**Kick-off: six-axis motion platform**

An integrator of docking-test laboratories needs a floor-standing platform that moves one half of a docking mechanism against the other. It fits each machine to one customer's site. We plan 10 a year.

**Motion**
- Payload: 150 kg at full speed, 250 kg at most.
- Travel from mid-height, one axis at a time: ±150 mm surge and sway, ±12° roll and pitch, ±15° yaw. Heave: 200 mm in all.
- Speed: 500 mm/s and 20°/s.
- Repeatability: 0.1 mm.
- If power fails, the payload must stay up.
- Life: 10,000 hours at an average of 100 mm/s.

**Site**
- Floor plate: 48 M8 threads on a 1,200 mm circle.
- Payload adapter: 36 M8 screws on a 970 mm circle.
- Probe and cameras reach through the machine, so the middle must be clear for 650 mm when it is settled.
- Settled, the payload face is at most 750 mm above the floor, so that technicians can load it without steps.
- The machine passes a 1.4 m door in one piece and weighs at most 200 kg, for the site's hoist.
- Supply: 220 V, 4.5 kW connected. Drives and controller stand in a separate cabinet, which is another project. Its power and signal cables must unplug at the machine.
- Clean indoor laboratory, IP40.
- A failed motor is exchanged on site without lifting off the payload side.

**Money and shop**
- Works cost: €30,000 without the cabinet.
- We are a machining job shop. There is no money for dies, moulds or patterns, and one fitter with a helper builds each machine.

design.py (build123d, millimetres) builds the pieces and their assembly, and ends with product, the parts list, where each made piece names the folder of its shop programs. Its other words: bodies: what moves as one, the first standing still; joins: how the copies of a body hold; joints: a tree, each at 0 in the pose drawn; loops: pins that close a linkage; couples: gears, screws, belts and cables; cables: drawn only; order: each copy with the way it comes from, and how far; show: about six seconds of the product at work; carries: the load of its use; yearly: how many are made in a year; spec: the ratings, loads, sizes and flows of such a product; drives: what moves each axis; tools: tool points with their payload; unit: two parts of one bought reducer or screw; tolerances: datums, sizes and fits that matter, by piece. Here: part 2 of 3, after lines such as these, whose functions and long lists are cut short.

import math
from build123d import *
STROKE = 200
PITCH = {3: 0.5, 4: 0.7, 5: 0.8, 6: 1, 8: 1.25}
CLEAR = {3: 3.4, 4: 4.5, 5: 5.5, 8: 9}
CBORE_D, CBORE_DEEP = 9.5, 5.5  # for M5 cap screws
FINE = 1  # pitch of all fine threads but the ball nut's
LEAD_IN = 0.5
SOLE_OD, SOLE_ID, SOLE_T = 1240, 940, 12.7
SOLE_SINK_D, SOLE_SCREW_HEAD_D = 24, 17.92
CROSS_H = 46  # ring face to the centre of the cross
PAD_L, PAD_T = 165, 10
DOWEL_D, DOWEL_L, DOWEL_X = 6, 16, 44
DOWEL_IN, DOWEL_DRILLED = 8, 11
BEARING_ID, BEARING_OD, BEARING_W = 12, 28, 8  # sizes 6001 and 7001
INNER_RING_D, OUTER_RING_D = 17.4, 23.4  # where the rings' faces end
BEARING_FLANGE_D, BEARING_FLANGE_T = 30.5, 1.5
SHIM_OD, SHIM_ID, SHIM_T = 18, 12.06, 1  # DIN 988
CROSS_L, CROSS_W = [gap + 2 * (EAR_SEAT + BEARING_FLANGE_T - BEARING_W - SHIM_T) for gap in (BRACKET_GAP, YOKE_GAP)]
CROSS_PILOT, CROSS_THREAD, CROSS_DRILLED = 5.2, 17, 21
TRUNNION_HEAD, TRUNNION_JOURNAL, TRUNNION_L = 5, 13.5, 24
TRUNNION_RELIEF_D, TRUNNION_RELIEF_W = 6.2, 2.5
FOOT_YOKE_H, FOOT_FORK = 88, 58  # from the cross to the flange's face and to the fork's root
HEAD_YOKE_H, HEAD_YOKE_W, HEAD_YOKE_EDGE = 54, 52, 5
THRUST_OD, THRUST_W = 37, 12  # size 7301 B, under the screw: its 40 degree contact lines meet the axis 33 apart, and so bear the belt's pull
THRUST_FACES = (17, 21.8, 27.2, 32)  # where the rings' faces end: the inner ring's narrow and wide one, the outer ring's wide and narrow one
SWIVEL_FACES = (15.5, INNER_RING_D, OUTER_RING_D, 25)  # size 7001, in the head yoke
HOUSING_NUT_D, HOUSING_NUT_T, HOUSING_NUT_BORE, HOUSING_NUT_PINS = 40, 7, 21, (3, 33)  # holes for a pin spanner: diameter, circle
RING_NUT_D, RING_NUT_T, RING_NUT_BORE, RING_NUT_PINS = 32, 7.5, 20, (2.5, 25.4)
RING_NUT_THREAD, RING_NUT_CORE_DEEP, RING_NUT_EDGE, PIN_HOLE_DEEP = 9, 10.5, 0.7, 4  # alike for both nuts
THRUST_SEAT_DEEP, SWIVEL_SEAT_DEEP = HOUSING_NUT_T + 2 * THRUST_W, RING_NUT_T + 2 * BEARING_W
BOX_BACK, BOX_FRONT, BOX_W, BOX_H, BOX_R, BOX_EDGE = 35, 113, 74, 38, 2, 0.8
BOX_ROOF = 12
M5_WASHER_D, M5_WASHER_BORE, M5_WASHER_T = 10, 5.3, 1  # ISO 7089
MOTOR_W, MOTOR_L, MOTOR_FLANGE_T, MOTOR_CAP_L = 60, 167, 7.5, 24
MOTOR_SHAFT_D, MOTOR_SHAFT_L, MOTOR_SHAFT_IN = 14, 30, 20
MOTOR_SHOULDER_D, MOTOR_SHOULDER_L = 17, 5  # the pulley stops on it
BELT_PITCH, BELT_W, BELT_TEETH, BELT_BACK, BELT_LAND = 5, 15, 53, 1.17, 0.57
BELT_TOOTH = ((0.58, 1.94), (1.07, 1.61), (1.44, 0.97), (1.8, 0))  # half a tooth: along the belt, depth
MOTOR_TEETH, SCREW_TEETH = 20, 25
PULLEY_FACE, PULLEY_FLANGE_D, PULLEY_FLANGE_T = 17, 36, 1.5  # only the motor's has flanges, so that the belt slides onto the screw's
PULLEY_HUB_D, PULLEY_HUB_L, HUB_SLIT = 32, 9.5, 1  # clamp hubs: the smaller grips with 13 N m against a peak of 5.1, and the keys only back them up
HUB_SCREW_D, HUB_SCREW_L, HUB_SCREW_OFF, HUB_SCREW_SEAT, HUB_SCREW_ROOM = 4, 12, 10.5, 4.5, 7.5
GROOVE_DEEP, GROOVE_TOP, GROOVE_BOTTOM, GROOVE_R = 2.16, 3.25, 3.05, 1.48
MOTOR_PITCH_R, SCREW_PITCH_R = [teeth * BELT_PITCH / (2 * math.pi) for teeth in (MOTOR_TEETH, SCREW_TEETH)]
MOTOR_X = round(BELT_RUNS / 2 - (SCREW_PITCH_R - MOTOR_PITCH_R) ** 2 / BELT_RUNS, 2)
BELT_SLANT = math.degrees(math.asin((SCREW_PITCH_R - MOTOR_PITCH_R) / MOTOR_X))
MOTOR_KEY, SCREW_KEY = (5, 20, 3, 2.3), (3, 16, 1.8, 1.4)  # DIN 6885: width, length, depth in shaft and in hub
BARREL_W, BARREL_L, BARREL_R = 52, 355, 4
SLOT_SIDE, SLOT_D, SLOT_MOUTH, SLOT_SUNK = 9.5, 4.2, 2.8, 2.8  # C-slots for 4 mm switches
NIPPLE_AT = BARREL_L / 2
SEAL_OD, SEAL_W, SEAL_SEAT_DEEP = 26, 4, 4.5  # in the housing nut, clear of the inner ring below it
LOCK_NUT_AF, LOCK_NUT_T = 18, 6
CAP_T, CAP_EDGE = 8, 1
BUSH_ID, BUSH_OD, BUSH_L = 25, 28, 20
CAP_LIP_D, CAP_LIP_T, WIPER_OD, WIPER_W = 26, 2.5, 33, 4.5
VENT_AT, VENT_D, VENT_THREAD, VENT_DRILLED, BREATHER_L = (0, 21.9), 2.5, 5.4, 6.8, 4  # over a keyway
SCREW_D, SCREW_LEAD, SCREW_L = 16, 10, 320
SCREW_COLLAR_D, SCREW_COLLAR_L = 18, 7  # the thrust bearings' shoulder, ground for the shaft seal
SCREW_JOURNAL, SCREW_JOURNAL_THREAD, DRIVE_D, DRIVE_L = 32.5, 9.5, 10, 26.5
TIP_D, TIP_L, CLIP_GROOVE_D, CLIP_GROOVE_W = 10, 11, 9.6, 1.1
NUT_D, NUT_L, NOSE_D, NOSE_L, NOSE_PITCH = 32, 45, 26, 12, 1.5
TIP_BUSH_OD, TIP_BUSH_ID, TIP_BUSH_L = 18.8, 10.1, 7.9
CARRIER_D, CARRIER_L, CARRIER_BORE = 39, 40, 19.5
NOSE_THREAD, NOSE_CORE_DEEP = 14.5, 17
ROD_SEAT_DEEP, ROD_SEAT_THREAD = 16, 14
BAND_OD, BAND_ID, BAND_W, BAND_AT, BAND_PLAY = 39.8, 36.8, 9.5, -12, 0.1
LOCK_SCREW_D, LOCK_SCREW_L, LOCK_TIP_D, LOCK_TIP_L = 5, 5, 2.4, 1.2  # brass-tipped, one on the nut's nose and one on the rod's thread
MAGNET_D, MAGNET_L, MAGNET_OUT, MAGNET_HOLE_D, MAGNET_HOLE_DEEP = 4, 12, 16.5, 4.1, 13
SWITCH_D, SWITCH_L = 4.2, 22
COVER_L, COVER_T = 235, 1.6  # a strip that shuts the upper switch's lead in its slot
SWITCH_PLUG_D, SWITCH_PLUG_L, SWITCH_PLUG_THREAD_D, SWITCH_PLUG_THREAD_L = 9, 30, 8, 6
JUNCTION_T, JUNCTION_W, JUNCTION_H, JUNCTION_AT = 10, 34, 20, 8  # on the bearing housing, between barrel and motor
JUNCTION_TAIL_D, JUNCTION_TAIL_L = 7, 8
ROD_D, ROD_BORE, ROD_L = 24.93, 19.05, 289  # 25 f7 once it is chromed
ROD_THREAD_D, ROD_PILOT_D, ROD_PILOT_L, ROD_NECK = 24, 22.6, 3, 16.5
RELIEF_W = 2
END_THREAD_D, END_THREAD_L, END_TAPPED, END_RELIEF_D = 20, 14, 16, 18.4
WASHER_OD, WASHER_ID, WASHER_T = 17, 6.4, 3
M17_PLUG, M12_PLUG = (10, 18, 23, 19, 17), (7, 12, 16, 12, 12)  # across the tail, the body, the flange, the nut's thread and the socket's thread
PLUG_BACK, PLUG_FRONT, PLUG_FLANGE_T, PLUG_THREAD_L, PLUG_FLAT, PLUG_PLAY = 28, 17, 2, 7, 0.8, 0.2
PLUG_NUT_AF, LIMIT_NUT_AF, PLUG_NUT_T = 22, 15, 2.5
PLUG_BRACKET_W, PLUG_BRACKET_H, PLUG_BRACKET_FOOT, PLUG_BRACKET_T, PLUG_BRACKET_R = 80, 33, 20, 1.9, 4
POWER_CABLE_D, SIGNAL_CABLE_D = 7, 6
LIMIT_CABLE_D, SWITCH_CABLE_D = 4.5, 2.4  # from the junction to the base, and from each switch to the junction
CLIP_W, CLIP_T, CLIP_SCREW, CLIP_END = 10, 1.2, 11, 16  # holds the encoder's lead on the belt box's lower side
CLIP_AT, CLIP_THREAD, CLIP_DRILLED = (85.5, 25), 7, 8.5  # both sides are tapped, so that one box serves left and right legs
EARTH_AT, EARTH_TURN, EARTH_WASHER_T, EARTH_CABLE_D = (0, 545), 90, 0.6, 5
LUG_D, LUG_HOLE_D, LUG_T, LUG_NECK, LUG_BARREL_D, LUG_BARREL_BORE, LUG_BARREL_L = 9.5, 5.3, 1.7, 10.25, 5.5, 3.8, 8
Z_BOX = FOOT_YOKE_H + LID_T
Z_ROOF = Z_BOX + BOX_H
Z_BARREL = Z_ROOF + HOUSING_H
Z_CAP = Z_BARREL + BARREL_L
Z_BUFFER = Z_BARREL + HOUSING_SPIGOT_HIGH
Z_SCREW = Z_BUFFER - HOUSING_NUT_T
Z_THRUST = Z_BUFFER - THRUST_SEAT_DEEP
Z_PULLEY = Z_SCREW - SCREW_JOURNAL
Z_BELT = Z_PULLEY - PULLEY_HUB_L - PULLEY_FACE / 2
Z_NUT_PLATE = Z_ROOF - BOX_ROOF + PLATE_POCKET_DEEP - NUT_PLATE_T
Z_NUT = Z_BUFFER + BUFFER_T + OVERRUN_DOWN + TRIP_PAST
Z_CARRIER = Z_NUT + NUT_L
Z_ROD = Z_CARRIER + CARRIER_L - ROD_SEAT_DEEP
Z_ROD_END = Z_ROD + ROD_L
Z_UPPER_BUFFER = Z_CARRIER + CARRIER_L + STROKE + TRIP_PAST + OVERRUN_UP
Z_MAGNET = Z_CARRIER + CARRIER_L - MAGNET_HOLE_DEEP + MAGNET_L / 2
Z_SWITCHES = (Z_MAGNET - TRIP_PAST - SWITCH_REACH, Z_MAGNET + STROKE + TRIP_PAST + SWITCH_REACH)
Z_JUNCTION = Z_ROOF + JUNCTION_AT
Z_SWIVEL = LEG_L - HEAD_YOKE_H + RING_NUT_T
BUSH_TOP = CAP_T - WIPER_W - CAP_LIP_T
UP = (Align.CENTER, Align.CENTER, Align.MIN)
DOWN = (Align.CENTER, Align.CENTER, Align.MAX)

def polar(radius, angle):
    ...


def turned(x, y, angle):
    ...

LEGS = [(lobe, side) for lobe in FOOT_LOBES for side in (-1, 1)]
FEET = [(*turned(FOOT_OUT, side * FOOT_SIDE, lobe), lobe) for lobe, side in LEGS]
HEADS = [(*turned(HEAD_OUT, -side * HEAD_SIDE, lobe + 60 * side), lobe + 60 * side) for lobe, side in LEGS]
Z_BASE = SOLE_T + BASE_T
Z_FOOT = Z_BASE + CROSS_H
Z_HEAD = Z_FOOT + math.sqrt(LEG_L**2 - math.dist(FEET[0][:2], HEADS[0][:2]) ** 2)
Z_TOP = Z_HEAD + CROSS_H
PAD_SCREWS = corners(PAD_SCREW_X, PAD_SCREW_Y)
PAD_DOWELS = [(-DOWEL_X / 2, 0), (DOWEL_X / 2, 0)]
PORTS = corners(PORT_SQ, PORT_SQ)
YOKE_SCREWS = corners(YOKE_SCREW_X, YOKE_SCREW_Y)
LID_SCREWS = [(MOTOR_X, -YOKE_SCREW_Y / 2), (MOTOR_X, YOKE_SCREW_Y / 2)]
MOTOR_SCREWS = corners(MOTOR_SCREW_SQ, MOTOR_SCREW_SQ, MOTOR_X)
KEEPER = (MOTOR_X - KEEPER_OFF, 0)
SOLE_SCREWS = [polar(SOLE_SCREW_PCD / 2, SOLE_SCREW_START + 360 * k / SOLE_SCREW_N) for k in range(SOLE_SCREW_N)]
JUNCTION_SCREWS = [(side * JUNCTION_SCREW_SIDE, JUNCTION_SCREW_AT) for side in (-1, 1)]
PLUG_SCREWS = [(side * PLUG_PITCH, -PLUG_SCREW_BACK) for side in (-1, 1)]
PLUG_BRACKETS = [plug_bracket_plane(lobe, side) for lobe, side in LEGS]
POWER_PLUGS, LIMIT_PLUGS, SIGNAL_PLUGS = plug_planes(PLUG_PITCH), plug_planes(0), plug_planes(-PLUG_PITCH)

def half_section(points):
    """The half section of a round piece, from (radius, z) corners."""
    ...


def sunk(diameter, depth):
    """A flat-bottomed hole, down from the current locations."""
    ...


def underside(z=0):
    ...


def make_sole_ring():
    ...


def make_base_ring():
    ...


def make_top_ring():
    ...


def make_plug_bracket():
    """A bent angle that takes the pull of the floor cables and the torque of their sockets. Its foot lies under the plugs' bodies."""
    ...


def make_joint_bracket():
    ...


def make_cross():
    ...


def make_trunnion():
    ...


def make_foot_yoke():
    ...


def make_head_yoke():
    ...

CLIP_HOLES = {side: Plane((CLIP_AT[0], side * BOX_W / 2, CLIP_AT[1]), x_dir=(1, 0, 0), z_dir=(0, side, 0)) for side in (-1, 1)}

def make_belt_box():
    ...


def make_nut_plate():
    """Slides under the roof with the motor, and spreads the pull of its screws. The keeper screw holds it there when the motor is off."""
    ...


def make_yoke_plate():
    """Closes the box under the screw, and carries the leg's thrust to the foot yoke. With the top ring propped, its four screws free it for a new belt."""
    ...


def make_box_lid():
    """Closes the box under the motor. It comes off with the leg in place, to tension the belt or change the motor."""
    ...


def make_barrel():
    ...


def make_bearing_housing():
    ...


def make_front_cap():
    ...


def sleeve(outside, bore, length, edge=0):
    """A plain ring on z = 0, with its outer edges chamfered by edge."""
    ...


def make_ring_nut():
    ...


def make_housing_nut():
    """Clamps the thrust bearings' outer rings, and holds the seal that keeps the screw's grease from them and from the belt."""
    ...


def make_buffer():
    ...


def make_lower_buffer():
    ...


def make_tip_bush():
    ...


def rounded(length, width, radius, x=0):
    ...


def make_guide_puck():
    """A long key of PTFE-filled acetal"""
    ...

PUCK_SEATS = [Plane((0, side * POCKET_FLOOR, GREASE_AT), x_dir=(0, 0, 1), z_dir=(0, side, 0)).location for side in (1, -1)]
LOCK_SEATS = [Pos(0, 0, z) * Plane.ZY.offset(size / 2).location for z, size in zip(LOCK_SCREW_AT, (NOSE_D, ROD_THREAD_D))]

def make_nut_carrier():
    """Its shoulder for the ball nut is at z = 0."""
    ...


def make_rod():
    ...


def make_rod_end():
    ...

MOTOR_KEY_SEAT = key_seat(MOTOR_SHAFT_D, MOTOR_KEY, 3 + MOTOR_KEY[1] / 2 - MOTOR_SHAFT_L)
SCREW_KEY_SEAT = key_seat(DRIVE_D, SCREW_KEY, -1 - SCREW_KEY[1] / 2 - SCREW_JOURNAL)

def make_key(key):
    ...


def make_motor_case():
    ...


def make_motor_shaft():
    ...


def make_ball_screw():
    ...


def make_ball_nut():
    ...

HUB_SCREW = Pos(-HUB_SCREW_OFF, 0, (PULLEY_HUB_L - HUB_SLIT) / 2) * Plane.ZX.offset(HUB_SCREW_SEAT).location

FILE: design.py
def make_pulley(teeth, bore, key, flanged=False):
    """The half of the hub that faces away from the key is cut free of the teeth and slit; a screw across the slit draws it shut."""
    tip, width = teeth * BELT_PITCH / (2 * math.pi) - BELT_LAND, PULLEY_FACE + 2 * PULLEY_FLANGE_T * flanged
    with BuildSketch() as groove:
        Polygon((0.3, GROOVE_TOP / 2), (-GROOVE_DEEP, GROOVE_BOTTOM / 2), (-GROOVE_DEEP, -GROOVE_BOTTOM / 2), (0.3, -GROOVE_TOP / 2), align=None)
        fillet(groove.vertices().sort_by(Axis.X)[:2], GROOVE_R)
    with BuildPart() as pulley:
        Cylinder(PULLEY_HUB_D / 2, PULLEY_HUB_L, align=UP)
        with BuildSketch(Plane.XY.offset(PULLEY_HUB_L)):
            Circle(tip)
            with PolarLocations(tip, teeth, start_angle=180):
                add(groove.sketch, mode=Mode.SUBTRACT)
        extrude(amount=width)
        if flanged:
            with Locations((0, 0, PULLEY_HUB_L), (0, 0, PULLEY_HUB_L + width - PULLEY_FLANGE_T)):
                Cylinder(PULLEY_FLANGE_D / 2, PULLEY_FLANGE_T, align=UP)
        with BuildSketch():
            Circle(bore / 2)
            Rectangle(bore / 2 + key[3], key[0], align=(Align.MIN, Align.CENTER))
        extrude(amount=PULLEY_HUB_L + width, mode=Mode.SUBTRACT)
        Box(PULLEY_HUB_D, HUB_SLIT, PULLEY_HUB_L, align=(Align.MAX, Align.CENTER, Align.MIN), mode=Mode.SUBTRACT)
        with Locations((0, 0, PULLEY_HUB_L)):
            Box(PULLEY_HUB_D, 2 * PULLEY_HUB_D, HUB_SLIT, align=(Align.MAX, Align.CENTER, Align.MAX), mode=Mode.SUBTRACT)
        with Locations(HUB_SCREW):
            Cylinder(HUB_SCREW_ROOM / 2, PULLEY_HUB_D, align=UP, mode=Mode.SUBTRACT)
            sunk(CLEAR[HUB_SCREW_D], HUB_SCREW_SEAT)
            sunk(HUB_SCREW_D, PULLEY_HUB_D)
    return pulley.part


def belt_point(along, out):
    """The point so far along the belt's pitch line, clockwise from the back of the screw's pulley, and so far outside it."""
    wrap, run = SCREW_PITCH_R * math.radians(90 + BELT_SLANT), MOTOR_X * math.cos(math.radians(BELT_SLANT))
    past = abs(along) - wrap
    if past < 0:
        x, y = polar(SCREW_PITCH_R + out, 180 - math.degrees(abs(along) / SCREW_PITCH_R))
    elif past < run:
        x, y = turned(past, SCREW_PITCH_R + out, -BELT_SLANT)
    else:
        x, y = polar(MOTOR_PITCH_R + out, 90 - BELT_SLANT - math.degrees((past - run) / MOTOR_PITCH_R))
        x += MOTOR_X
    return x, math.copysign(y, along)


def make_belt():
    tooth, half = [(-u, depth) for u, depth in BELT_TOOTH[::-1]] + list(BELT_TOOTH), BELT_TEETH // 2
    (x0, y0), (x1, y1) = [polar(radius + BELT_BACK, 90 - BELT_SLANT) for radius in (SCREW_PITCH_R, MOTOR_PITCH_R)]
    with BuildPart() as belt:
        with BuildSketch():
            with BuildLine():
                ThreePointArc((x0, y0), (-SCREW_PITCH_R - BELT_BACK, 0), (x0, -y0))
                Line((x0, -y0), (MOTOR_X + x1, -y1))
                ThreePointArc((MOTOR_X + x1, -y1), (MOTOR_X + MOTOR_PITCH_R + BELT_BACK, 0), (MOTOR_X + x1, y1))
                Line((MOTOR_X + x1, y1), (x0, y0))
            make_face()
            Polygon(*[belt_point(k * BELT_PITCH + u, -BELT_LAND - depth) for k in range(-half, half + 1) for u, depth in tooth][::-1], align=None, mode=Mode.SUBTRACT)
        extrude(amount=BELT_W / 2, both=True)
    return belt.part


def make_inner_ring(across=INNER_RING_D, width=BEARING_W, narrow=0):
    """An angular contact bearing's has its narrow face on z = 0."""
    with BuildPart() as ring:
        Cylinder(across / 2, width, align=UP)
        Hole(BEARING_ID / 2)
        chamfer(ring.edges().filter_by(GeomType.CIRCLE).sort_by(SortBy.RADIUS)[:2], 0.3)
        if narrow:
            with BuildSketch():
                Circle(across)
                Circle(narrow / 2, mode=Mode.SUBTRACT)
            extrude(amount=width / 4, mode=Mode.SUBTRACT)
    return ring.part


def make_outer_ring(across=BEARING_OD, width=BEARING_W, faces=(INNER_RING_D, OUTER_RING_D, OUTER_RING_D), flanged=False):
    """An angular contact bearing's has its wide face, the back, on z = 0."""
    with BuildPart() as ring:  # with its balls and shields drawn as one
        Cylinder(across / 2, width, align=UP)
        chamfer(ring.edges().filter_by(GeomType.CIRCLE), 0.3)
        if flanged:
            with Locations((0, 0, width)):
                Cylinder(BEARING_FLANGE_D / 2, BEARING_FLANGE_T, align=DOWN)
        Hole(faces[0] / 2 + 0.05)
        for side, face in zip((underside(), Pos(0, 0, width)), faces[1:]):
            with Locations(side):
                sunk(face, 0.5)
    return ring.part


def make_angular_rings(across, width, faces):
    """An angular contact bearing's inner and outer ring."""
    return make_inner_ring(faces[1], width, faces[0]), make_outer_ring(across, width, faces[1:])


def make_lip_seal(bore, outside, width, lip=0):
    """A seal ring on z = 0 whose lip lies on its shaft, and stands so far proud."""
    shaft = bore / 2
    with BuildPart() as seal:
        revolve(half_section([(shaft + 1, 0), (outside / 2, 0), (outside / 2, width), (shaft + 2, width), (shaft + 0.6, width + lip + 0.001), (shaft, width + lip), (shaft, width + lip - 0.8)]), axis=Axis.Z)
    return seal.part


def make_circlip():
    """DIN 471, 10 x 1."""
    with BuildPart() as clip:
        with BuildSketch():
            with Locations((0, 0.4)):
                Circle(CLIP_GROOVE_D / 2 + 1.4)
            with Locations((0, -3)):
                Rectangle(8.4, 8, align=(Align.CENTER, Align.MAX))
            Circle(CLIP_GROOVE_D / 2 + 3.3, mode=Mode.INTERSECT)
            Circle(CLIP_GROOVE_D / 2, mode=Mode.SUBTRACT)
            Rectangle(2.4, TIP_D, align=(Align.CENTER, Align.MAX), mode=Mode.SUBTRACT)
            with Locations((-2.7, -6), (2.7, -6)):
                Circle(0.75, mode=Mode.SUBTRACT)
        extrude(amount=1)
    return clip.part


def make_stroke_switch():
    with BuildPart() as switch:
        with BuildSketch():
            Circle(SWITCH_D / 2)
            Rectangle(SLOT_SUNK, SLOT_MOUTH - 0.2, align=(Align.MIN, Align.CENTER))
        extrude(amount=SWITCH_L / 2, both=True)
    return switch.part


def make_slot_cover():
    """A soft strip in a slot's mouth, whose barbs lie behind the slot's lips; its origin is on the slot's axis."""
    with BuildPart() as cover:
        with BuildSketch():
            Circle(SWITCH_D / 2)
            Rectangle(SLOT_SUNK, SLOT_MOUTH, align=(Align.MIN, Align.CENTER))
            with Locations((SLOT_SUNK, 0)):
                Rectangle(COVER_T, SWITCH_D, align=(Align.MAX, Align.CENTER), mode=Mode.INTERSECT)
        extrude(amount=-COVER_L)
    return cover.part


def make_switch_plug():
    """M8, as IEC 61076-2-104, moulded onto a switch's lead, which enters from above."""
    body, tail = SWITCH_PLUG_D / 2, SWITCH_CABLE_D
    with BuildPart() as plug:
        revolve(half_section([(0, 0), (body, 0), (body, 8), (body - 0.5, 8), (body - 0.5, 20), (tail, SWITCH_PLUG_L), (0, SWITCH_PLUG_L)]), axis=Axis.Z)
        Cylinder(SWITCH_PLUG_THREAD_D / 2, SWITCH_PLUG_THREAD_L, align=DOWN)
    return plug.part


def make_switch_junction():
    """Two M8 sockets on top, and a moulded tail toward +y for its one lead."""
    with BuildPart() as junction:
        extrude(rounded(JUNCTION_T, JUNCTION_W, 1.5), amount=JUNCTION_H)
        with Locations((0, 0, JUNCTION_H)), GridLocations(0, 2 * SLOT_SIDE, 1, 2):
            sunk(SWITCH_PLUG_THREAD_D, SWITCH_PLUG_THREAD_L + 2)
        with Locations(Plane.YZ), Locations(*JUNCTION_SCREWS):
            Hole(CLEAR[3] / 2)
        with Locations((0, 0, JUNCTION_H / 2)), Locations(Plane.ZX.offset(JUNCTION_W / 2)):
            Cone(JUNCTION_TAIL_D / 2 + 0.5, JUNCTION_TAIL_D / 2 - 0.5, JUNCTION_TAIL_L, align=UP)
    return junction.part


def make_grease_nipple():
    """DIN 71412 A, M6."""
    with BuildPart() as nipple:
        with BuildSketch():
            RegularPolygon(3.5, 6, major_radius=False, rotation=30)
        extrude(amount=3)
        revolve(half_section([(0, -5.5), (2.4, -5.5), (3, -4.9), (3, 3), (2.45, 4.4), (2.45, 5.8), (3.25, 6.8), (3.25, 7.9), (1.6, 10.5), (0, 10.5)]), axis=Axis.Z)
        with Locations((0, 0, 3)):
            sunk(2.5, 9)
        with Locations((0, 0, 10.5)):
            sunk(2, 0.5)
        with Locations((0, 0, 9.6)):
            Sphere(0.9)  # the ball that closes it
    return nipple.part


def make_plug(sizes, contacts):
    """A round keyed panel plug. Its flange bears on z = 0, and its lead is clamped in the tail behind."""
    tail, body, flange, fixing, nose = [across / 2 for across in sizes]
    with BuildPart() as plug:
        revolve(half_section([
            (0, -PLUG_BACK), (tail, -PLUG_BACK), (tail + 1, 8 - PLUG_BACK), (body, 12 - PLUG_BACK), (body, -PLUG_FLANGE_T), (flange, -PLUG_FLANGE_T), (flange, 0), (0, 0)]), axis=Axis.Z)
        Cylinder(fixing, PLUG_THREAD_L, align=UP)
        Cylinder(nose, PLUG_FRONT, align=UP)
        chamfer(plug.edges().group_by(Axis.Z)[-1], LEAD_IN)
        with Locations((fixing - PLUG_FLAT, 0)):
            Box(fixing, 2 * fixing, PLUG_FRONT, align=(Align.MIN, Align.CENTER, Align.MIN), mode=Mode.SUBTRACT)
        with Locations((0, 0, PLUG_FRONT)):
            sunk(2 * nose - 3.5, 7)
            with Locations((nose - 2, 0)):
                Box(1.5, 1.5, 7, align=DOWN)
            with Locations((0, 0, -7)), PolarLocations(nose - 3.5, contacts, start_angle=180 / contacts):
                Cylinder(0.5, 5, align=UP)
    return plug.part


def make_lead_clip():
    """A nylon P-clip round the z axis, with both legs along +x on its -y side."""
    outside = SIGNAL_CABLE_D / 2 + CLIP_T
    with BuildPart() as clip:
        with BuildSketch():
            Circle(outside)
            with Locations((0, -outside)):
                Rectangle(CLIP_END, 2 * CLIP_T, align=(Align.MIN, Align.MIN))
            Circle(SIGNAL_CABLE_D / 2, mode=Mode.SUBTRACT)
        extrude(amount=CLIP_W / 2, both=True)
        with Locations(Plane.XZ), Locations((CLIP_SCREW, 0)):
            Hole(CLEAR[4] / 2)
    return clip.part


def make_cap_screw(size, length):
    """ISO 4762."""
    head, socket = {3: (5.5, 2.5), 4: (7, 3), 5: (8.5, 4), 6: (10, 5), 8: (13, 6)}[size]
    with BuildPart() as screw:
        Cylinder(head / 2, size, align=UP)
        Cylinder(size / 2, length, align=DOWN)
        ends = screw.edges().filter_by(GeomType.CIRCLE).sort_by(Axis.Z)
        chamfer([ends[0], ends[-1]], size / 10)
        with BuildSketch(Plane.XY.offset(size)):
            RegularPolygon(socket / 2, 6, major_radius=False)
        extrude(amount=-0.55 * size, mode=Mode.SUBTRACT)
    return screw.part


def make_countersunk_screw(length):
    """ISO 10642, M8."""
    with BuildPart() as screw:
        revolve(half_section([(0, 0), (SOLE_SCREW_HEAD_D / 2, 0), (4, 4 - SOLE_SCREW_HEAD_D / 2), (4, 0.8 - length), (3.2, -length), (0, -length)]), axis=Axis.Z)
        with BuildSketch():
            RegularPolygon(2.5, 6, major_radius=False)
        extrude(amount=-3.5, mode=Mode.SUBTRACT)
    return screw.part


def make_socket_plug(size, length):
    """A flush breather with a hexagon socket."""
    with BuildPart() as screw:
        Cylinder(size / 2, length, align=DOWN)
        with BuildSketch():
            RegularPolygon(size / 4, 6, major_radius=False)
        extrude(amount=-length / 2, mode=Mode.SUBTRACT)
    return screw.part


def make_lock_screw():
    """A set screw that stands on its brass tip."""
    with BuildPart() as screw:
        Cylinder(LOCK_TIP_D / 2, LOCK_TIP_L, align=UP)
        with Locations((0, 0, LOCK_SCREW_L)):
            Cylinder(LOCK_SCREW_D / 2, LOCK_SCREW_L - LOCK_TIP_L, align=DOWN)
        with BuildSketch(Plane.XY.offset(LOCK_SCREW_L)):
            RegularPolygon(LOCK_SCREW_D / 4, 6, major_radius=False)
        extrude(amount=-2, mode=Mode.SUBTRACT)
    return screw.part


def make_ring_terminal():
    """A bare crimp terminal on z = 0; its wire leaves along +x."""
    with BuildPart() as terminal:
        with BuildSketch():
            Circle(LUG_D / 2)
            Rectangle(LUG_NECK + 1, LUG_BARREL_D - 0.5, align=(Align.MIN, Align.CENTER))
            Circle(LUG_HOLE_D / 2, mode=Mode.SUBTRACT)
        extrude(amount=LUG_T)
        with BuildSketch(Plane.YZ.offset(LUG_NECK)), Locations((0, LUG_BARREL_D / 2)):
            Circle(LUG_BARREL_D / 2)
            Circle(LUG_BARREL_BORE / 2, mode=Mode.SUBTRACT)
        extrude(amount=LUG_BARREL_L)
    return terminal.part


def make_hex_nut(size, flats, height):
    with BuildPart() as nut:
        with BuildSketch():
            RegularPolygon(flats / 2, 6, major_radius=False)
            Circle(size / 2, mode=Mode.SUBTRACT)
        extrude(amount=height)
    return nut.part


def make_pin(diameter, length, edge):
    with BuildPart() as pin:
        Cylinder(diameter / 2, length, align=UP)
        chamfer(pin.edges().filter_by(GeomType.CIRCLE), edge)
    return pin.part


# ---- Where the links stand
def square_to(direction, axis):
    return (direction - axis * direction.dot(axis)).normalized()


class Leg:
    """The frames of one leg. The yokes' z runs from their cross into the leg, and their y is the short pivot."""

    def __init__(self, number, foot, head, side):
        self.number, self.side = number, side
        self.foot, self.head = Vector(*foot[:2], Z_FOOT), Vector(*head[:2], Z_HEAD)
        self.foot_axis, self.head_axis = Vector(*polar(1, foot[2]), 0), Vector(*polar(1, head[2]), 0)
        self.axis = (self.head - self.foot).normalized()
        self.foot_bracket = Plane(self.foot, self.foot_axis, (0, 0, 1))
        self.head_bracket = Plane(self.head, self.head_axis, (0, 0, -1))
        self.barrel = Plane(self.foot, square_to(self.foot_axis, self.axis), self.axis)
        self.head_yoke = Plane(self.head, square_to(self.head_axis, self.axis), -self.axis)
        self.foot_cross = Plane(self.foot, self.foot_axis, square_to(self.axis, self.foot_axis))
        self.head_cross = Plane(self.head, self.head_axis, square_to(-self.axis, self.head_axis))


legs = [Leg(k + 1, FEET[k], HEADS[k], side) for k, (lobe, side) in enumerate(LEGS)]


def on(frame, *places):
    """The places, given in one of a leg's frames, on each of the six legs."""
    return [getattr(leg, frame).location * place for leg in legs for place in places or [Location()]]


def on_lower_side(places):
    """On each leg, the place that is given for its side; side * y points to the flank that faces the base."""
    return [leg.barrel.location * places[leg.side] for leg in legs]


def at(points, z, down=False):
    return [Pos(x, y, z) * Rot(180 * down, 0, 0) for x, y in points]


def height(z, down=False):
    return Pos(0, 0, z) * Rot(180 * down, 0, 0)


def pivots(out=0):
    """A cross's four bearing faces, z outward: two on the long pivot, two on the short one."""
    return [face.offset(size / 2 + out).location for face, size in ((Plane.YZ, CROSS_L), (Plane.ZY, CROSS_L), (Plane.ZX, CROSS_W), (Plane.XZ, CROSS_W))]


ROTOR = Pos(MOTOR_X, 0, Z_ROOF) * Rot(0, 0, 180 / MOTOR_TEETH)
MOTOR_PULLEY = ROTOR * height(-MOTOR_SHOULDER_L, True)
SCREW_PULLEY = height(Z_PULLEY, True)
HUB_SCREWS = [MOTOR_PULLEY * HUB_SCREW, SCREW_PULLEY * HUB_SCREW]
THRUST_PAIR = [height(Z_THRUST + THRUST_W, down) for down in (True, False)]  # back to back
SWIVEL_PAIR = [height(HEAD_YOKE_H - SWIVEL_SEAT_DEEP + BEARING_W, down) for down in (True, False)]  # back to back
SWITCHES = [(BARREL_W / 2 - SLOT_SUNK, side * SLOT_SIDE, z) for side, z in zip((-1, 1), Z_SWITCHES)]
JUNCTION_X = (BARREL_W + JUNCTION_T) / 2
JUNCTIONS = {side: Pos(JUNCTION_X, 0, Z_JUNCTION) * Rot(0, 0, 90 - 90 * side) for side in (-1, 1)}
JUNCTION_FACE = Pos(0, 0, Z_JUNCTION) * Plane.YZ.offset(BARREL_W / 2 + JUNCTION_T).location
CLIP_X, CLIP_Y, Z_CLIP = CLIP_AT[0] + CLIP_SCREW, (BOX_W + SIGNAL_CABLE_D) / 2 + CLIP_T, Z_BOX + CLIP_AT[1]
CLIPS = {side: Plane((CLIP_X, side * CLIP_Y, Z_CLIP), x_dir=(-1, 0, 0), z_dir=(0, 0, -side)).location for side in (-1, 1)}
CLIP_SCREWS = {side: height(Z_BOX) * hole.offset(2 * CLIP_T).location for side, hole in CLIP_HOLES.items()}
EARTH_LUG = Plane((*EARTH_AT, Z_BASE + EARTH_WASHER_T), x_dir=(*polar(1, EARTH_TURN), 0), z_dir=(0, 0, 1))

if __name__ == "__main__":
    bracket, cross, trunnion, ring_nut, buffer = make_joint_bracket(), make_cross(), make_trunnion(), make_ring_nut(), make_buffer()
    foot_yoke, head_yoke, belt_box, box_lid, housing = make_foot_yoke(), make_head_yoke(), make_belt_box(), make_box_lid(), make_bearing_housing()
    barrel, front_cap, carrier, rod, rod_end = make_barrel(), make_front_cap(), make_nut_carrier(), make_rod(), make_rod_end()
    yoke_plate, housing_nut, tip_bush, puck = make_yoke_plate(), make_housing_nut(), make_tip_bush(), make_guide_puck()
    nut_plate, lower_buffer, plug_bracket = make_nut_plate(), make_lower_buffer(), make_plug_bracket()
    motor_case, motor_shaft, ball_screw, ball_nut, belt = make_motor_case(), make_motor_shaft(), make_ball_screw(), make_ball_nut(), make_belt()
    motor_pulley, screw_pulley = make_pulley(MOTOR_TEETH, MOTOR_SHAFT_D, MOTOR_KEY, flanged=True), make_pulley(SCREW_TEETH, DRIVE_D, SCREW_KEY)
    motor_key, screw_key, hub_screw, lock_screw = make_key(MOTOR_KEY), make_key(SCREW_KEY), make_cap_screw(HUB_SCREW_D, HUB_SCREW_L), make_lock_screw()
    joint_inner, joint_outer = make_inner_ring(), make_outer_ring(flanged=True)
    thrust_inner, thrust_outer = make_angular_rings(THRUST_OD, THRUST_W, THRUST_FACES)
    swivel_inner, swivel_outer = make_angular_rings(BEARING_OD, BEARING_W, SWIVEL_FACES)
    bush, band, washer = sleeve(BUSH_OD, BUSH_ID, BUSH_L, LEAD_IN), sleeve(BAND_OD, BAND_ID, BAND_W, LEAD_IN), sleeve(WASHER_OD, WASHER_ID, WASHER_T)
    wiper, shaft_seal = make_lip_seal(ROD_D, WIPER_OD, WIPER_W, 2), make_lip_seal(SCREW_COLLAR_D, SEAL_OD, SEAL_W)
    circlip, switch, nipple, magnet = make_circlip(), make_stroke_switch(), make_grease_nipple(), make_pin(MAGNET_D, MAGNET_L, 0.2)
    breather, earth_lug, earth_washer = make_socket_plug(5, BREATHER_L), make_ring_terminal(), sleeve(M5_WASHER_D, M5_WASHER_BORE, EARTH_WASHER_T)
    shim, m5_washer = sleeve(SHIM_OD, SHIM_ID, SHIM_T), sleeve(M5_WASHER_D, M5_WASHER_BORE, M5_WASHER_T)
    slot_cover, switch_plug, junction, lead_clip = make_slot_cover(), make_switch_plug(), make_switch_junction(), make_lead_clip()
    power_plug, signal_plug, limit_plug = make_plug(M17_PLUG, 6), make_plug(M17_PLUG, 12), make_plug(M12_PLUG, 4)
    plug_nut, limit_nut = make_hex_nut(M17_PLUG[3], PLUG_NUT_AF, PLUG_NUT_T), make_hex_nut(M12_PLUG[3], LIMIT_NUT_AF, PLUG_NUT_T)
    m3x16, m4x8 = make_cap_screw(3, 16), make_cap_screw(4, 8)
    m5x10, m5x16, m5x20, m5x50 = [make_cap_screw(5, length) for length in (10, 16, 20, 50)]
    m6x16, m8x25, sole_screw = make_cap_screw(6, 16), make_cap_screw(8, 25), make_countersunk_screw(20)
    lock_nut, dowel = make_hex_nut(BEARING_ID, LOCK_NUT_AF, LOCK_NUT_T), make_pin(DOWEL_D, DOWEL_L, 0.6)
    pad_screws, pad_dowels = at(PAD_SCREWS, PAD_T - CROSS_H), at(PAD_DOWELS, -CROSS_H - DOWEL_IN)

    assembly = Compound(children=[
        Location() * make_sole_ring(),  # Sole ring-1
        Pos(0, 0, SOLE_T) * make_base_ring(),  # Base ring-1
        Pos(0, 0, Z_TOP) * make_top_ring(),  # Top ring-1
        *[p * sole_screw for p in at(SOLE_SCREWS, (SOLE_SINK_D - SOLE_SCREW_HEAD_D) / 2, True)],  # Sole screw
        *[p * bracket for p in on("foot_bracket") + on("head_bracket")],  # Joint bracket
        *[p * m8x25 for p in on("foot_bracket", *pad_screws) + on("head_bracket", *pad_screws)],  # Bracket screw
        *[p * dowel for p in on("foot_bracket", *pad_dowels) + on("head_bracket", *pad_dowels)],  # Dowel
        *[p * cross for p in on("foot_cross") + on("head_cross")],  # Cross
        *[p * shim for p in on("foot_cross", *pivots()) + on("head_cross", *pivots())],  # Shim
        *[p * joint_outer for p in on("foot_cross", *pivots(SHIM_T)) + on("head_cross", *pivots(SHIM_T))],  # Joint bearing outer ring
        *[p * joint_inner for p in on("foot_cross", *pivots(SHIM_T)) + on("head_cross", *pivots(SHIM_T))],  # Joint bearing inner ring
        *[p * trunnion for p in on("foot_cross", *pivots(SHIM_T + BEARING_W)) + on("head_cross", *pivots(SHIM_T + BEARING_W))],  # Trunnion
        *[p * foot_yoke for p in on("barrel")],  # Foot yoke

        *[p * m5x50 for p in on("barrel", *at(YOKE_SCREWS, Z_ROOF - CBORE_DEEP))],  # Yoke screw
        *[p * yoke_plate for p in on("barrel", height(FOOT_YOKE_H))],  # Yoke plate
        *[p * box_lid for p in on("barrel", height(FOOT_YOKE_H))],  # Box lid
        *[p * m5x16 for p in on("barrel", *at(LID_SCREWS, FOOT_YOKE_H + CBORE_DEEP, True))],  # Lid screw
        *[p * belt_box for p in on("barrel", height(Z_BOX))],  # Belt box
        *[p * motor_case for p in on("barrel", Pos(MOTOR_X, 0, Z_ROOF))],  # Servo motor case
        *[p * motor_shaft for p in on("barrel", ROTOR)],  # Servo motor shaft
        *[p * m5x20 for p in on("barrel", *at(MOTOR_SCREWS, Z_ROOF + MOTOR_FLANGE_T))],  # Motor screw
        *[p * nut_plate for p in on("barrel", Pos(MOTOR_X, 0, Z_NUT_PLATE))],  # Nut plate
        *[p * m5_washer for p in on("barrel", Pos(*KEEPER, Z_ROOF))],  # Keeper washer
        *[p * m5x16 for p in on("barrel", Pos(*KEEPER, Z_ROOF + M5_WASHER_T))],  # Keeper screw
        *[p * motor_key for p in on("barrel", ROTOR * MOTOR_KEY_SEAT.location)],  # Motor key
        *[p * motor_pulley for p in on("barrel", MOTOR_PULLEY)],  # Motor pulley
        *[p * screw_key for p in on("barrel", height(Z_SCREW) * SCREW_KEY_SEAT.location)],  # Screw key
        *[p * screw_pulley for p in on("barrel", SCREW_PULLEY)],  # Screw pulley
        *[p * hub_screw for p in on("barrel", *HUB_SCREWS)],  # Hub screw
        *[p * belt for p in on("barrel", height(Z_BELT))],  # Belt
        *[p * housing for p in on("barrel", height(Z_ROOF))],  # Bearing housing
        *[p * thrust_outer for p in on("barrel", *THRUST_PAIR)],  # Thrust bearing outer ring
        *[p * thrust_inner for p in on("barrel", *THRUST_PAIR)],  # Thrust bearing inner ring
        *[p * housing_nut for p in on("barrel", height(Z_SCREW))],  # Housing nut
        *[p * shaft_seal for p in on("barrel", height(Z_SCREW + SEAL_SEAT_DEEP - SEAL_W))],  # Shaft seal
        *[p * lock_nut for p in on("barrel", height(Z_THRUST - LOCK_NUT_T))],  # Lock nut
        *[p * ball_screw for p in on("barrel", height(Z_SCREW))],  # Ball screw
        *[p * ball_nut for p in on("barrel", height(Z_NUT))],  # Ball nut
        *[p * tip_bush for p in on("barrel", height(Z_SCREW + SCREW_L + 0.05))],  # Tip bush
        *[p * circlip for p in on("barrel", height(Z_SCREW + SCREW_L + TIP_BUSH_L + 0.15))],  # Tip circlip
        *[p * carrier for p in on("barrel", height(Z_CARRIER))],  # Nut carrier
        *[p * band for p in on("barrel", height(Z_CARRIER + BAND_AT))],  # Guide band
        *[p * puck for p in on("barrel", *[height(Z_CARRIER) * seat for seat in PUCK_SEATS])],  # Guide puck
        *[p * magnet for p in on("barrel", Pos(MAGNET_OUT, 0, Z_MAGNET - MAGNET_L / 2))],  # Magnet
        *[p * lock_screw for p in on("barrel", *[height(Z_CARRIER) * seat for seat in LOCK_SEATS])],  # Carrier set screw
        *[p * rod for p in on("barrel", height(Z_ROD))],  # Rod
        *[p * lower_buffer for p in on("barrel", height(Z_BUFFER))],  # Lower buffer
        *[p * buffer for p in on("barrel", height(Z_UPPER_BUFFER))],  # Buffer
        *[p * barrel for p in on("barrel", height(Z_BARREL))],  # Barrel
        *[p * m5x50 for p in on("barrel", *at(PORTS, Z_ROOF - BOX_ROOF + CBORE_DEEP, True))],  # Barrel screw
        *[p * switch for p in on("barrel", *[Pos(*place) for place in SWITCHES])],  # Stroke switch
        *[p * slot_cover for p in on("barrel", Pos(*SWITCHES[1]) * height(-SWITCH_L))],  # Slot cover
        *[p * switch_plug for p in on("barrel", *[Pos(JUNCTION_X, y, Z_JUNCTION + JUNCTION_H) for _, y, _ in SWITCHES])],  # Switch plug
        *[p * junction for p in on_lower_side(JUNCTIONS)],  # Switch junction
        *[p * m3x16 for p in on("barrel", *[JUNCTION_FACE * Pos(*hole) for hole in JUNCTION_SCREWS])],  # Junction screw
        *[p * lead_clip for p in on_lower_side(CLIPS)],  # Lead clip
        *[p * m4x8 for p in on_lower_side(CLIP_SCREWS)],  # Clip screw
        *[p * nipple for p in on("barrel", height(Z_BARREL + NIPPLE_AT) * Plane.YZ.offset(BARREL_W / 2).location)],  # Grease nipple
        *[p * front_cap for p in on("barrel", height(Z_CAP))],  # Front cap
        *[p * m5x16 for p in on("barrel", *at(PORTS, Z_CAP + CAP_T - CBORE_DEEP))],  # Cap screw
        *[p * bush for p in on("barrel", height(Z_CAP + BUSH_TOP - BUSH_L))],  # Rod bush
        *[p * wiper for p in on("barrel", height(Z_CAP + CAP_T - WIPER_W))],  # Wiper
        *[p * breather for p in on("barrel", Pos(*VENT_AT, Z_CAP + CAP_T))],  # Breather
        *[p * rod_end for p in on("barrel", height(Z_ROD_END))],  # Rod end
        *[p * washer for p in on("barrel", height(Z_SWIVEL + 2 * BEARING_W))],  # Swivel washer
        *[p * m6x16 for p in on("barrel", height(Z_SWIVEL + 2 * BEARING_W + WASHER_T))],  # Swivel screw
        *[p * head_yoke for p in on("head_yoke")],  # Head yoke
        *[p * swivel_outer for p in on("head_yoke", *SWIVEL_PAIR)],  # Swivel bearing outer ring
        *[p * swivel_inner for p in on("head_yoke", *SWIVEL_PAIR)],  # Swivel bearing inner ring
        *[p * ring_nut for p in on("head_yoke", height(HEAD_YOKE_H - RING_NUT_T))],  # Ring nut
        *[plane.location * plug_bracket for plane in PLUG_BRACKETS],  # Plug bracket
        *[plane.location * p * m5x10 for plane in PLUG_BRACKETS for p in at(PLUG_SCREWS, PLUG_BRACKET_T)],  # Plug bracket screw
        *[plane.location * power_plug for plane in POWER_PLUGS],  # Power plug
        *[plane.location * signal_plug for plane in SIGNAL_PLUGS],  # Signal plug
        *[plane.location * limit_plug for plane in LIMIT_PLUGS],  # Limit plug
        *[plane.offset(PLUG_BRACKET_T).location * plug_nut for plane in POWER_PLUGS + SIGNAL_PLUGS],  # Plug nut
        *[plane.offset(PLUG_BRACKET_T).location * limit_nut for plane in LIMIT_PLUGS],  # Limit plug nut
        Pos(*EARTH_AT, Z_BASE) * earth_washer,  # Earth washer-1
        EARTH_LUG.location * earth_lug,  # Earth terminal-1
        Pos(*EARTH_AT, Z_BASE + EARTH_WASHER_T + LUG_T) * m5x10,  # Earth screw-1
    ])


# ---- Product
def thread(male, size, pitch, start, end):
    ends = [(0, 0, z) if isinstance(z, (int, float)) else z for z in (start, end)]
    return {"male": male, "d": size, "pitch": pitch, "from": list(ends[0]), "to": list(ends[1])}


def made(name, material, finish, *threads):
    return {"folder": name.lower().replace(" ", "_"), "material": material, "finish": finish, **({"threads": list(threads)} if threads else {})}


def bought(name, material, finish, grams, *threads, **more):
    return {"bought": name, "material": material, "finish": finish, "grams": grams, **({"threads": list(threads)} if threads else {}), **more}


HUB_THREAD = thread(False, HUB_SCREW_D, PITCH[HUB_SCREW_D], *[tuple((HUB_SCREW * height(-HUB_SCREW_SEAT - past)).position) for past in (HUB_SLIT / 2, HUB_SCREW_OFF)])
ALLOY, STEEL, TOUGH_STEEL = "aluminium 6061-T6", "steel C45", "alloy steel 42CrMo4"
BLACK_PAINT, BLACK_ALLOY, BLACK_STEEL = "#0e0e10 paint", "black anodised", "blackened steel"
MOTOR = "AC servo motor 60 mm, 220 V, 600 W, 1.91 N m rated, 5.7 N m peak, 3000 rpm rated, 5000 rpm at most, 17-bit multi-turn absolute encoder, 24 V brake 2 N m, PTC thermal protector"
BALL_SCREW = "ball screw and preloaded round nut 16 x 10, C5, ground, thread 313 long, nose M26x1.5, hook spanner holes, 10.8 kN"
JOINT_BEARING = "flanged ball bearing F6001-2Z, 12 x 28 x 8"
THRUST_BEARING = "angular contact ball bearing 7301 B-2RS, 12 x 37 x 12, 40 degrees, 10.6 kN, of a matched back-to-back (DB) pair with light preload"
SWIVEL_BEARING = "angular contact ball bearing 7001 A-2RS, 12 x 28 x 8, 30 degrees, 5.4 kN, of a matched back-to-back (DB) pair with light preload"
PLUG_THREAD = thread(True, M17_PLUG[3], FINE, 0, PLUG_THREAD_L)

MADE = {
    "Sole ring": ("mild steel S235", BLACK_PAINT),
    "Base ring": (ALLOY, BLACK_PAINT),
    "Top ring": (ALLOY, BLACK_PAINT),
    "Plug bracket": ("mild steel S235", BLACK_STEEL),
    "Joint bracket": (STEEL, BLACK_STEEL),
    "Cross": (TOUGH_STEEL, BLACK_STEEL,
              *[thread(False, 8, PITCH[8], (k * (CROSS_L / 2 - CROSS_PILOT), 0, 0), (k * (CROSS_L / 2 - CROSS_THREAD), 0, 0)) for k in (-1, 1)],
              thread(False, 8, PITCH[8], (0, CROSS_PILOT - CROSS_W / 2, 0), (0, CROSS_W / 2 - CROSS_PILOT, 0))),
    "Trunnion": (TOUGH_STEEL, BLACK_STEEL, thread(True, 8, PITCH[8], -TRUNNION_JOURNAL - TRUNNION_RELIEF_W, -TRUNNION_L)),
    "Foot yoke": (STEEL, BLACK_STEEL),
    "Head yoke": (STEEL, BLACK_STEEL, thread(False, RING_NUT_D, FINE, HEAD_YOKE_H, HEAD_YOKE_H - RING_NUT_THREAD)),
    "Belt box": (ALLOY, BLACK_ALLOY),
    "Nut plate": ("structural steel S355", BLACK_STEEL),
    "Yoke plate": (ALLOY, BLACK_ALLOY),
    "Box lid": (ALLOY, BLACK_ALLOY),
    "Bearing housing": (ALLOY, BLACK_ALLOY, thread(False, HOUSING_NUT_D, FINE, Z_BUFFER - Z_ROOF, Z_BUFFER - Z_ROOF - RING_NUT_THREAD)),
    "Ring nut": (STEEL, BLACK_STEEL, thread(True, RING_NUT_D, FINE, 0, RING_NUT_T)),
    "Housing nut": (STEEL, BLACK_STEEL, thread(True, HOUSING_NUT_D, FINE, 0, HOUSING_NUT_T)),
    "Barrel": ("aluminium 6063-T6", "aluminium"),
    "Front cap": (ALLOY, BLACK_ALLOY),
    "Nut carrier": (ALLOY, "aluminium", thread(False, NOSE_D, NOSE_PITCH, 0, NOSE_THREAD), thread(False, ROD_THREAD_D, FINE, CARRIER_L, CARRIER_L - ROD_SEAT_THREAD)),
    "Rod": (STEEL, "chrome", thread(True, ROD_THREAD_D, FINE, ROD_PILOT_L, ROD_NECK - RELIEF_W), thread(False, END_THREAD_D, FINE, ROD_L, ROD_L - END_TAPPED)),
    "Rod end": ("stainless steel 303", "stainless steel", thread(True, END_THREAD_D, FINE, -RELIEF_W, -END_THREAD_L)),
    "Guide puck": ("acetal (POM)", "white plastic"),
    "Tip bush": ("acetal (POM)", "white plastic"),
    "Buffer": ("TPU", "#c8a03c plastic"),
    "Lower buffer": ("TPU", "#c8a03c plastic"),
}
BOUGHT = {
    "Servo motor case": bought(MOTOR, "aluminium", "#17181b paint", 2140),
    "Servo motor shaft": bought(MOTOR, "steel", "bright steel", 60),
    "Ball screw": bought(BALL_SCREW, "bearing steel", "bright steel", 510, thread(True, SCREW_D, SCREW_LEAD, SCREW_COLLAR_L, SCREW_L), thread(True, BEARING_ID, FINE, -SCREW_JOURNAL, SCREW_JOURNAL_THREAD - SCREW_JOURNAL)),
    "Ball nut": bought(BALL_SCREW, "bearing steel", "grey steel", 220, thread(False, SCREW_D, SCREW_LEAD, 0, NUT_L + NOSE_L), thread(True, NOSE_D, NOSE_PITCH, NUT_L, NUT_L + NOSE_L)),
    "Motor pulley": bought("timing pulley HTD 5M, 20 teeth, 15 mm belt, two flanges, bore 14, keyway, clamp hub", "aluminium 6061", "aluminium", 42, HUB_THREAD),
    "Screw pulley": bought("timing pulley HTD 5M, 25 teeth, 15 mm belt, no flanges, bore 10, keyway, clamp hub", "aluminium 6061", "aluminium", 62, HUB_THREAD),
    "Belt": bought("timing belt HTD 5M, 5 mm pitch, 15 wide, endless, 265 long, 53 teeth", "rubber", "black rubber", 14, flexible=True),
    "Motor key": bought("parallel key DIN6885 A 5 x 5 x 20, steel C45", STEEL, "bright steel", 3.7),
    "Screw key": bought("parallel key DIN6885 A 3 x 3 x 16, steel C45", STEEL, "bright steel", 1.1),
    "Joint bearing outer ring": bought(JOINT_BEARING, "bearing steel", "bright steel", 17),
    "Joint bearing inner ring": bought(JOINT_BEARING, "bearing steel", "bright steel", 7),
    "Shim": bought("shim ring 12 x 18 x 1, steel, DIN 988", "steel strip, cold rolled", "steel", 1.1),
    "Thrust bearing outer ring": bought(THRUST_BEARING, "bearing steel", "bright steel", 43),
    "Thrust bearing inner ring": bought(THRUST_BEARING, "bearing steel", "bright steel", 19),
    "Swivel bearing outer ring": bought(SWIVEL_BEARING, "bearing steel", "bright steel", 15),
    "Swivel bearing inner ring": bought(SWIVEL_BEARING, "bearing steel", "bright steel", 7),
    "Rod bush": bought("wrapped composite bush 25 x 28 x 20", "mild steel strip with sintered bronze and PTFE lining", "tin-plated steel", 19),
    "Guide band": bought("split piston guide band 9.5 x 1.5 for a 40 mm bore, filled PTFE", "PTFE", "brown plastic", 4, flexible=True),
    "Wiper": bought("rod wiper 25 x 33 x 4.5, polyurethane, press-in", "rubber", "#27406e rubber", 3),
    "Shaft seal": bought("rotary shaft seal 18 x 26 x 4, nbr", "rubber", "black rubber", 2),
    "Tip circlip": bought("shaft circlip DIN 471 10 x 1, groove 9.6 x 1.1", "spring steel", "blackened spring steel", 0.4),
    "Stroke switch": bought("magnetic cylinder switch for 4 mm C-slot, normally closed, 2.8 mT, 24 V, 50 mA, self-clamping clip", "PA6", "black plastic", 2),
    "Slot cover": bought("slot cover strip for 4 mm C-slot, TPE, cut to 235", "TPE", "black rubber", 1.2, flexible=True),
    "Switch plug": bought("straight sensor plug M8, 3 contacts, 30 V, 3 A, moulded onto its lead", "TPU", "black plastic", 4,
                          thread(True, SWITCH_PLUG_THREAD_D, FINE, 0, -SWITCH_PLUG_THREAD_L)),
    "Switch junction": bought("Y distributor with two M8 sockets, 30 V, 3 A, two screw holes and a moulded 4.5 mm drag-chain lead", "TPU", "black plastic", 12,
                              *[thread(False, SWITCH_PLUG_THREAD_D, FINE, (0, y, JUNCTION_H), (0, y, JUNCTION_H - SWITCH_PLUG_THREAD_L - 2)) for y in (-SLOT_SIDE, SLOT_SIDE)]),
    "Grease nipple": bought("grease nipple M6, DIN 71412 A, straight", "zinc steel", "zinc steel", 3.1, thread(True, 6, 1, -5.5, 0)),
    "Breather": bought("flush breather plug M5 x 4, sintered stainless steel, hexagon socket", "stainless steel", "grey steel", 0.4, thread(True, 5, PITCH[5], 0, -BREATHER_L)),
    "Carrier set screw": bought("set screw with brass tip M5 x 5, socket 2.5", "steel, 45H", BLACK_STEEL, 0.44, thread(True, LOCK_SCREW_D, PITCH[5], LOCK_TIP_L, LOCK_SCREW_L)),
    "Earth terminal": bought("bare ring terminal 6 mm2, M5", "copper, tinned", "tin", 2.2),
    "Earth washer": bought("serrated lock washer DIN 6798 A, M5, 5.3 x 10 x 0.6", "spring steel", "zinc steel", 0.2),
    "Swivel washer": bought("thick washer DIN 7349 M6, 6.4 x 17 x 3, 200 HV, zinc steel", "mild steel", "zinc steel", 4.6),
    "Power plug": bought("round keyed panel plug M17 with cable clamp, 6 contacts, 250 V, 10 A, M19 x 1 fixing thread with a flat", "PA6", "#26272b plastic", 30, PLUG_THREAD),
    "Signal plug": bought("round keyed panel plug M17 with cable clamp, 12 contacts, shielded, 60 V, 2 A, M19 x 1 fixing thread with a flat", "zinc alloy, nickel plated", "nickel", 40, PLUG_THREAD),
    "Limit plug": bought("round keyed panel plug M12 with cable clamp, 4 contacts, 60 V, 4 A, M12 x 1 fixing thread with a flat", "PA6", "#26272b plastic", 10,
                         thread(True, M12_PLUG[3], FINE, 0, PLUG_FRONT)),
    "Plug nut": bought("hex lock nut M19x1, 22 across flats, 2.5 high", "brass", "nickel", 3.2, thread(False, M17_PLUG[3], FINE, 0, PLUG_NUT_T)),
    "Limit plug nut": bought("hex lock nut M12x1, 15 across flats, 2.5 high", "brass", "nickel", 1.9, thread(False, M12_PLUG[3], FINE, 0, PLUG_NUT_T)),
    "Lead clip": bought("nylon P-clip 6 mm, 10 wide, M4, black", "PA6", "black plastic", 0.65, flexible=True),
    "Magnet": {"bought": "MAGNET 4x12"},  # poled along its length
    "Dowel": {"bought": "ISO2338 6x16"},
    "Sole screw": {"bought": "ISO10642 M8x20", "finish": BLACK_STEEL},
    "Bracket screw": {"bought": "ISO4762 M8x25", "finish": "zinc steel"},
    "Yoke screw": {"bought": "ISO4762 M5x50", "finish": BLACK_STEEL},
    "Barrel screw": {"bought": "ISO4762 M5x50", "finish": BLACK_STEEL},
    "Motor screw": {"bought": "ISO4762 M5x20", "finish": "zinc steel"},
    "Lid screw": {"bought": "ISO4762 M5x16", "finish": BLACK_STEEL},
    "Cap screw": {"bought": "ISO4762 M5x16", "finish": BLACK_STEEL},
    "Keeper screw": {"bought": "ISO4762 M5x16", "finish": "zinc steel"},
    "Clip screw": {"bought": "ISO4762 M4x8", "finish": BLACK_STEEL},
    "Junction screw": {"bought": "ISO4762 M3x16", "finish": BLACK_STEEL},
    "Plug bracket screw": {"bought": "ISO4762 M5x10", "finish": BLACK_STEEL},
    "Earth screw": {"bought": "ISO4762 M5x10", "finish": "zinc steel"},
    "Swivel screw": {"bought": "ISO4762 M6x16", "finish": BLACK_STEEL},
    "Hub screw": {"bought": "ISO4762 M4x12", "finish": BLACK_STEEL},
    "Keeper washer": {"bought": "ISO7089 M5"},
    "Lock nut": {"bought": "ISO4035 M12x1"},
}


def copies(name, number, each=1):
    """The copies of a piece on that leg; numbers 7 to 12 are the heads of legs 1 to 6."""
    return [f"{name}-{each * (number - 1) + k + 1}" for k in range(each)]


def one_each(number, *names):
    return [f"{name}-{number}" for name in names]


def put(names, way=None, travel=30, **more):
    return {"put": names, **({"from": tuple(way), "travel": travel} if way is not None else {}), **more}


def group(name, *steps):
    return {"group": name, "steps": list(steps)}


def joint_parts(number):
    """A universal joint's bearings and trunnions: outer rings, inner rings, trunnions, long pivot first."""
    return [copies(name, number, 4) for name in ("Joint bearing outer ring", "Joint bearing inner ring", "Trunnion")]


def pair_parts(kind, n):
    """A leg's "Thrust" or "Swivel" pair: outer rings, inner rings."""
    return copies(f"{kind} bearing outer ring", n, 2), copies(f"{kind} bearing inner ring", n, 2)


def bracket_parts(number):
    return [f"Joint bracket-{number}", *copies("Bracket screw", number, 4), *copies("Dowel", number, 2), *joint_parts(number)[0][:2]]


def cross_parts(number):
    outer, inner, trunnions = joint_parts(number)
    return [f"Cross-{number}", *copies("Shim", number, 4), *inner, *trunnions]


def leg_bodies(n):
    hub_screws = copies("Hub screw", n, 2)
    return {
        f"foot cross {n}": cross_parts(n),
        f"barrel {n}": [
            *one_each(n, "Barrel", "Foot yoke", "Yoke plate", "Box lid", "Belt box", "Nut plate", "Keeper washer", "Keeper screw", "Servo motor case", "Belt"),
            *one_each(n, "Bearing housing", "Housing nut", "Shaft seal", "Lower buffer", "Grease nipple", "Front cap", "Rod bush", "Wiper", "Breather", "Buffer"),
            *one_each(n, "Slot cover", "Switch junction", "Lead clip", "Clip screw"),
            *[copy for name in ("Yoke screw", "Motor screw", "Barrel screw", "Cap screw") for copy in copies(name, n, 4)],
            *[copy for name in ("Lid screw", "Stroke switch", "Switch plug", "Junction screw") for copy in copies(name, n, 2)],
            *pair_parts("Thrust", n)[0], *joint_parts(n)[0][2:]],
        f"rotor {n}": [*one_each(n, "Servo motor shaft", "Motor key", "Motor pulley"), hub_screws[0]],
        f"screw {n}": [*one_each(n, "Ball screw", "Screw key", "Screw pulley", "Lock nut", "Tip bush", "Tip circlip"), hub_screws[1], *pair_parts("Thrust", n)[1]],
        f"rod {n}": [*one_each(n, "Rod", "Ball nut", "Nut carrier", "Guide band", "Magnet", "Rod end", "Swivel washer", "Swivel screw"),
                     *copies("Guide puck", n, 2), *copies("Carrier set screw", n, 2), *pair_parts("Swivel", n)[1]],
        f"head yoke {n}": [*one_each(n, "Head yoke", "Ring nut"), *pair_parts("Swivel", n)[0], *joint_parts(n + 6)[0][2:]],
        f"head cross {n}": cross_parts(n + 6),
    }


def joint(name, kind, base, moves, point, axis, span=None):
    return {"name": name, "type": kind, "on": base, "moves": moves, "at": tuple(point), "axis": tuple(axis), **({"range": span} if span else {})}


def leg_joints(leg):
    # The pivots and the swivel have no stops, and the swivel turns right round: their ranges are what any six strokes use
    n, along = leg.number, leg.barrel.from_local_coords
    return [
        joint(f"foot tilt {n}", "hinge", "base", f"foot cross {n}", leg.foot, leg.foot_axis * -leg.side, [-34, 21]),
        joint(f"foot lean {n}", "hinge", f"foot cross {n}", f"barrel {n}", leg.foot, leg.barrel.y_dir, [-19, 27]),
        joint(f"leg {n}", "slide", f"barrel {n}", f"rod {n}", along((0, 0, Z_CAP)), leg.axis, [0, STROKE]),
        joint(f"screw {n}", "hinge", f"barrel {n}", f"screw {n}", along((0, 0, Z_SCREW)), leg.axis),
        joint(f"motor {n}", "hinge", f"barrel {n}", f"rotor {n}", along((MOTOR_X, 0, Z_ROOF)), leg.axis),
        joint(f"swivel {n}", "hinge", f"rod {n}", f"head yoke {n}", along((0, 0, Z_SWIVEL)), leg.axis, [-25, 25]),
        joint(f"head lean {n}", "hinge", f"head yoke {n}", f"head cross {n}", leg.head, leg.head_yoke.y_dir, [-27, 19]),
    ]


def leg_joins(n):
    pressed = [(ring, seat) for number, yoke in ((n, "Foot yoke"), (n + 6, "Head yoke"))
               for ring, seat in zip(joint_parts(number)[0], [f"Joint bracket-{number}"] * 2 + [f"{yoke}-{n}"] * 2)]
    pressed += [(pin, f"Joint bracket-{number}") for number in (n, n + 6) for pin in copies("Dowel", number, 2)]
    # Bush, wiper and seal are sold oversize, and a switch has its own clamp spring; all are drawn at their fitted size
    pressed += [(part, f"Front cap-{n}") for part in one_each(n, "Rod bush", "Wiper")] + [one_each(n, "Shaft seal", "Housing nut")]
    bonded = [one_each(n, "Lower buffer", "Housing nut"), one_each(n, "Buffer", "Front cap"), one_each(n, "Magnet", "Nut carrier")]
    clamped = [(part, f"Barrel-{n}") for part in copies("Stroke switch", n, 2)]
    clamped += [one_each(n, "Motor pulley", "Servo motor shaft"), one_each(n, "Screw pulley", "Ball screw")]
    snapped = [one_each(n, "Tip circlip", "Ball screw"), one_each(n, "Slot cover", "Barrel")]
    return [[*pair, how] for pairs, how in ((pressed, "press"), (bonded, "glue"), (clamped, "clamp"), (snapped, "snap")) for pair in pairs]


def fork_steps(number, first, axis):
    """A flanged bearing is pressed into each of a fork's ears from outside, with a block between the ears."""
    outer, inner, _ = joint_parts(number)
    return [put([outer[first + k], inner[first + k]], axis * sense, 20) for k, sense in enumerate((1, -1))]


def trunnion_steps(number, first, axis, opening):
    """At each end of a pivot a greased shim slides in between cross and bearing, and the trunnion's tip picks it up."""
    shims, trunnions = copies("Shim", number, 4), joint_parts(number)[2]
    return [step for k, sense in enumerate((1, -1)) for step in (put([shims[first + k]], opening), put([trunnions[first + k]], axis * sense))]


def pair_steps(kind, n, way):
    """A matched pair goes in back to back: the first bearing with its outer ring's wide face out, the second with it in, and their marks in line."""
    return [put(list(rings), way, 40) for rings in zip(*pair_parts(kind, n))]
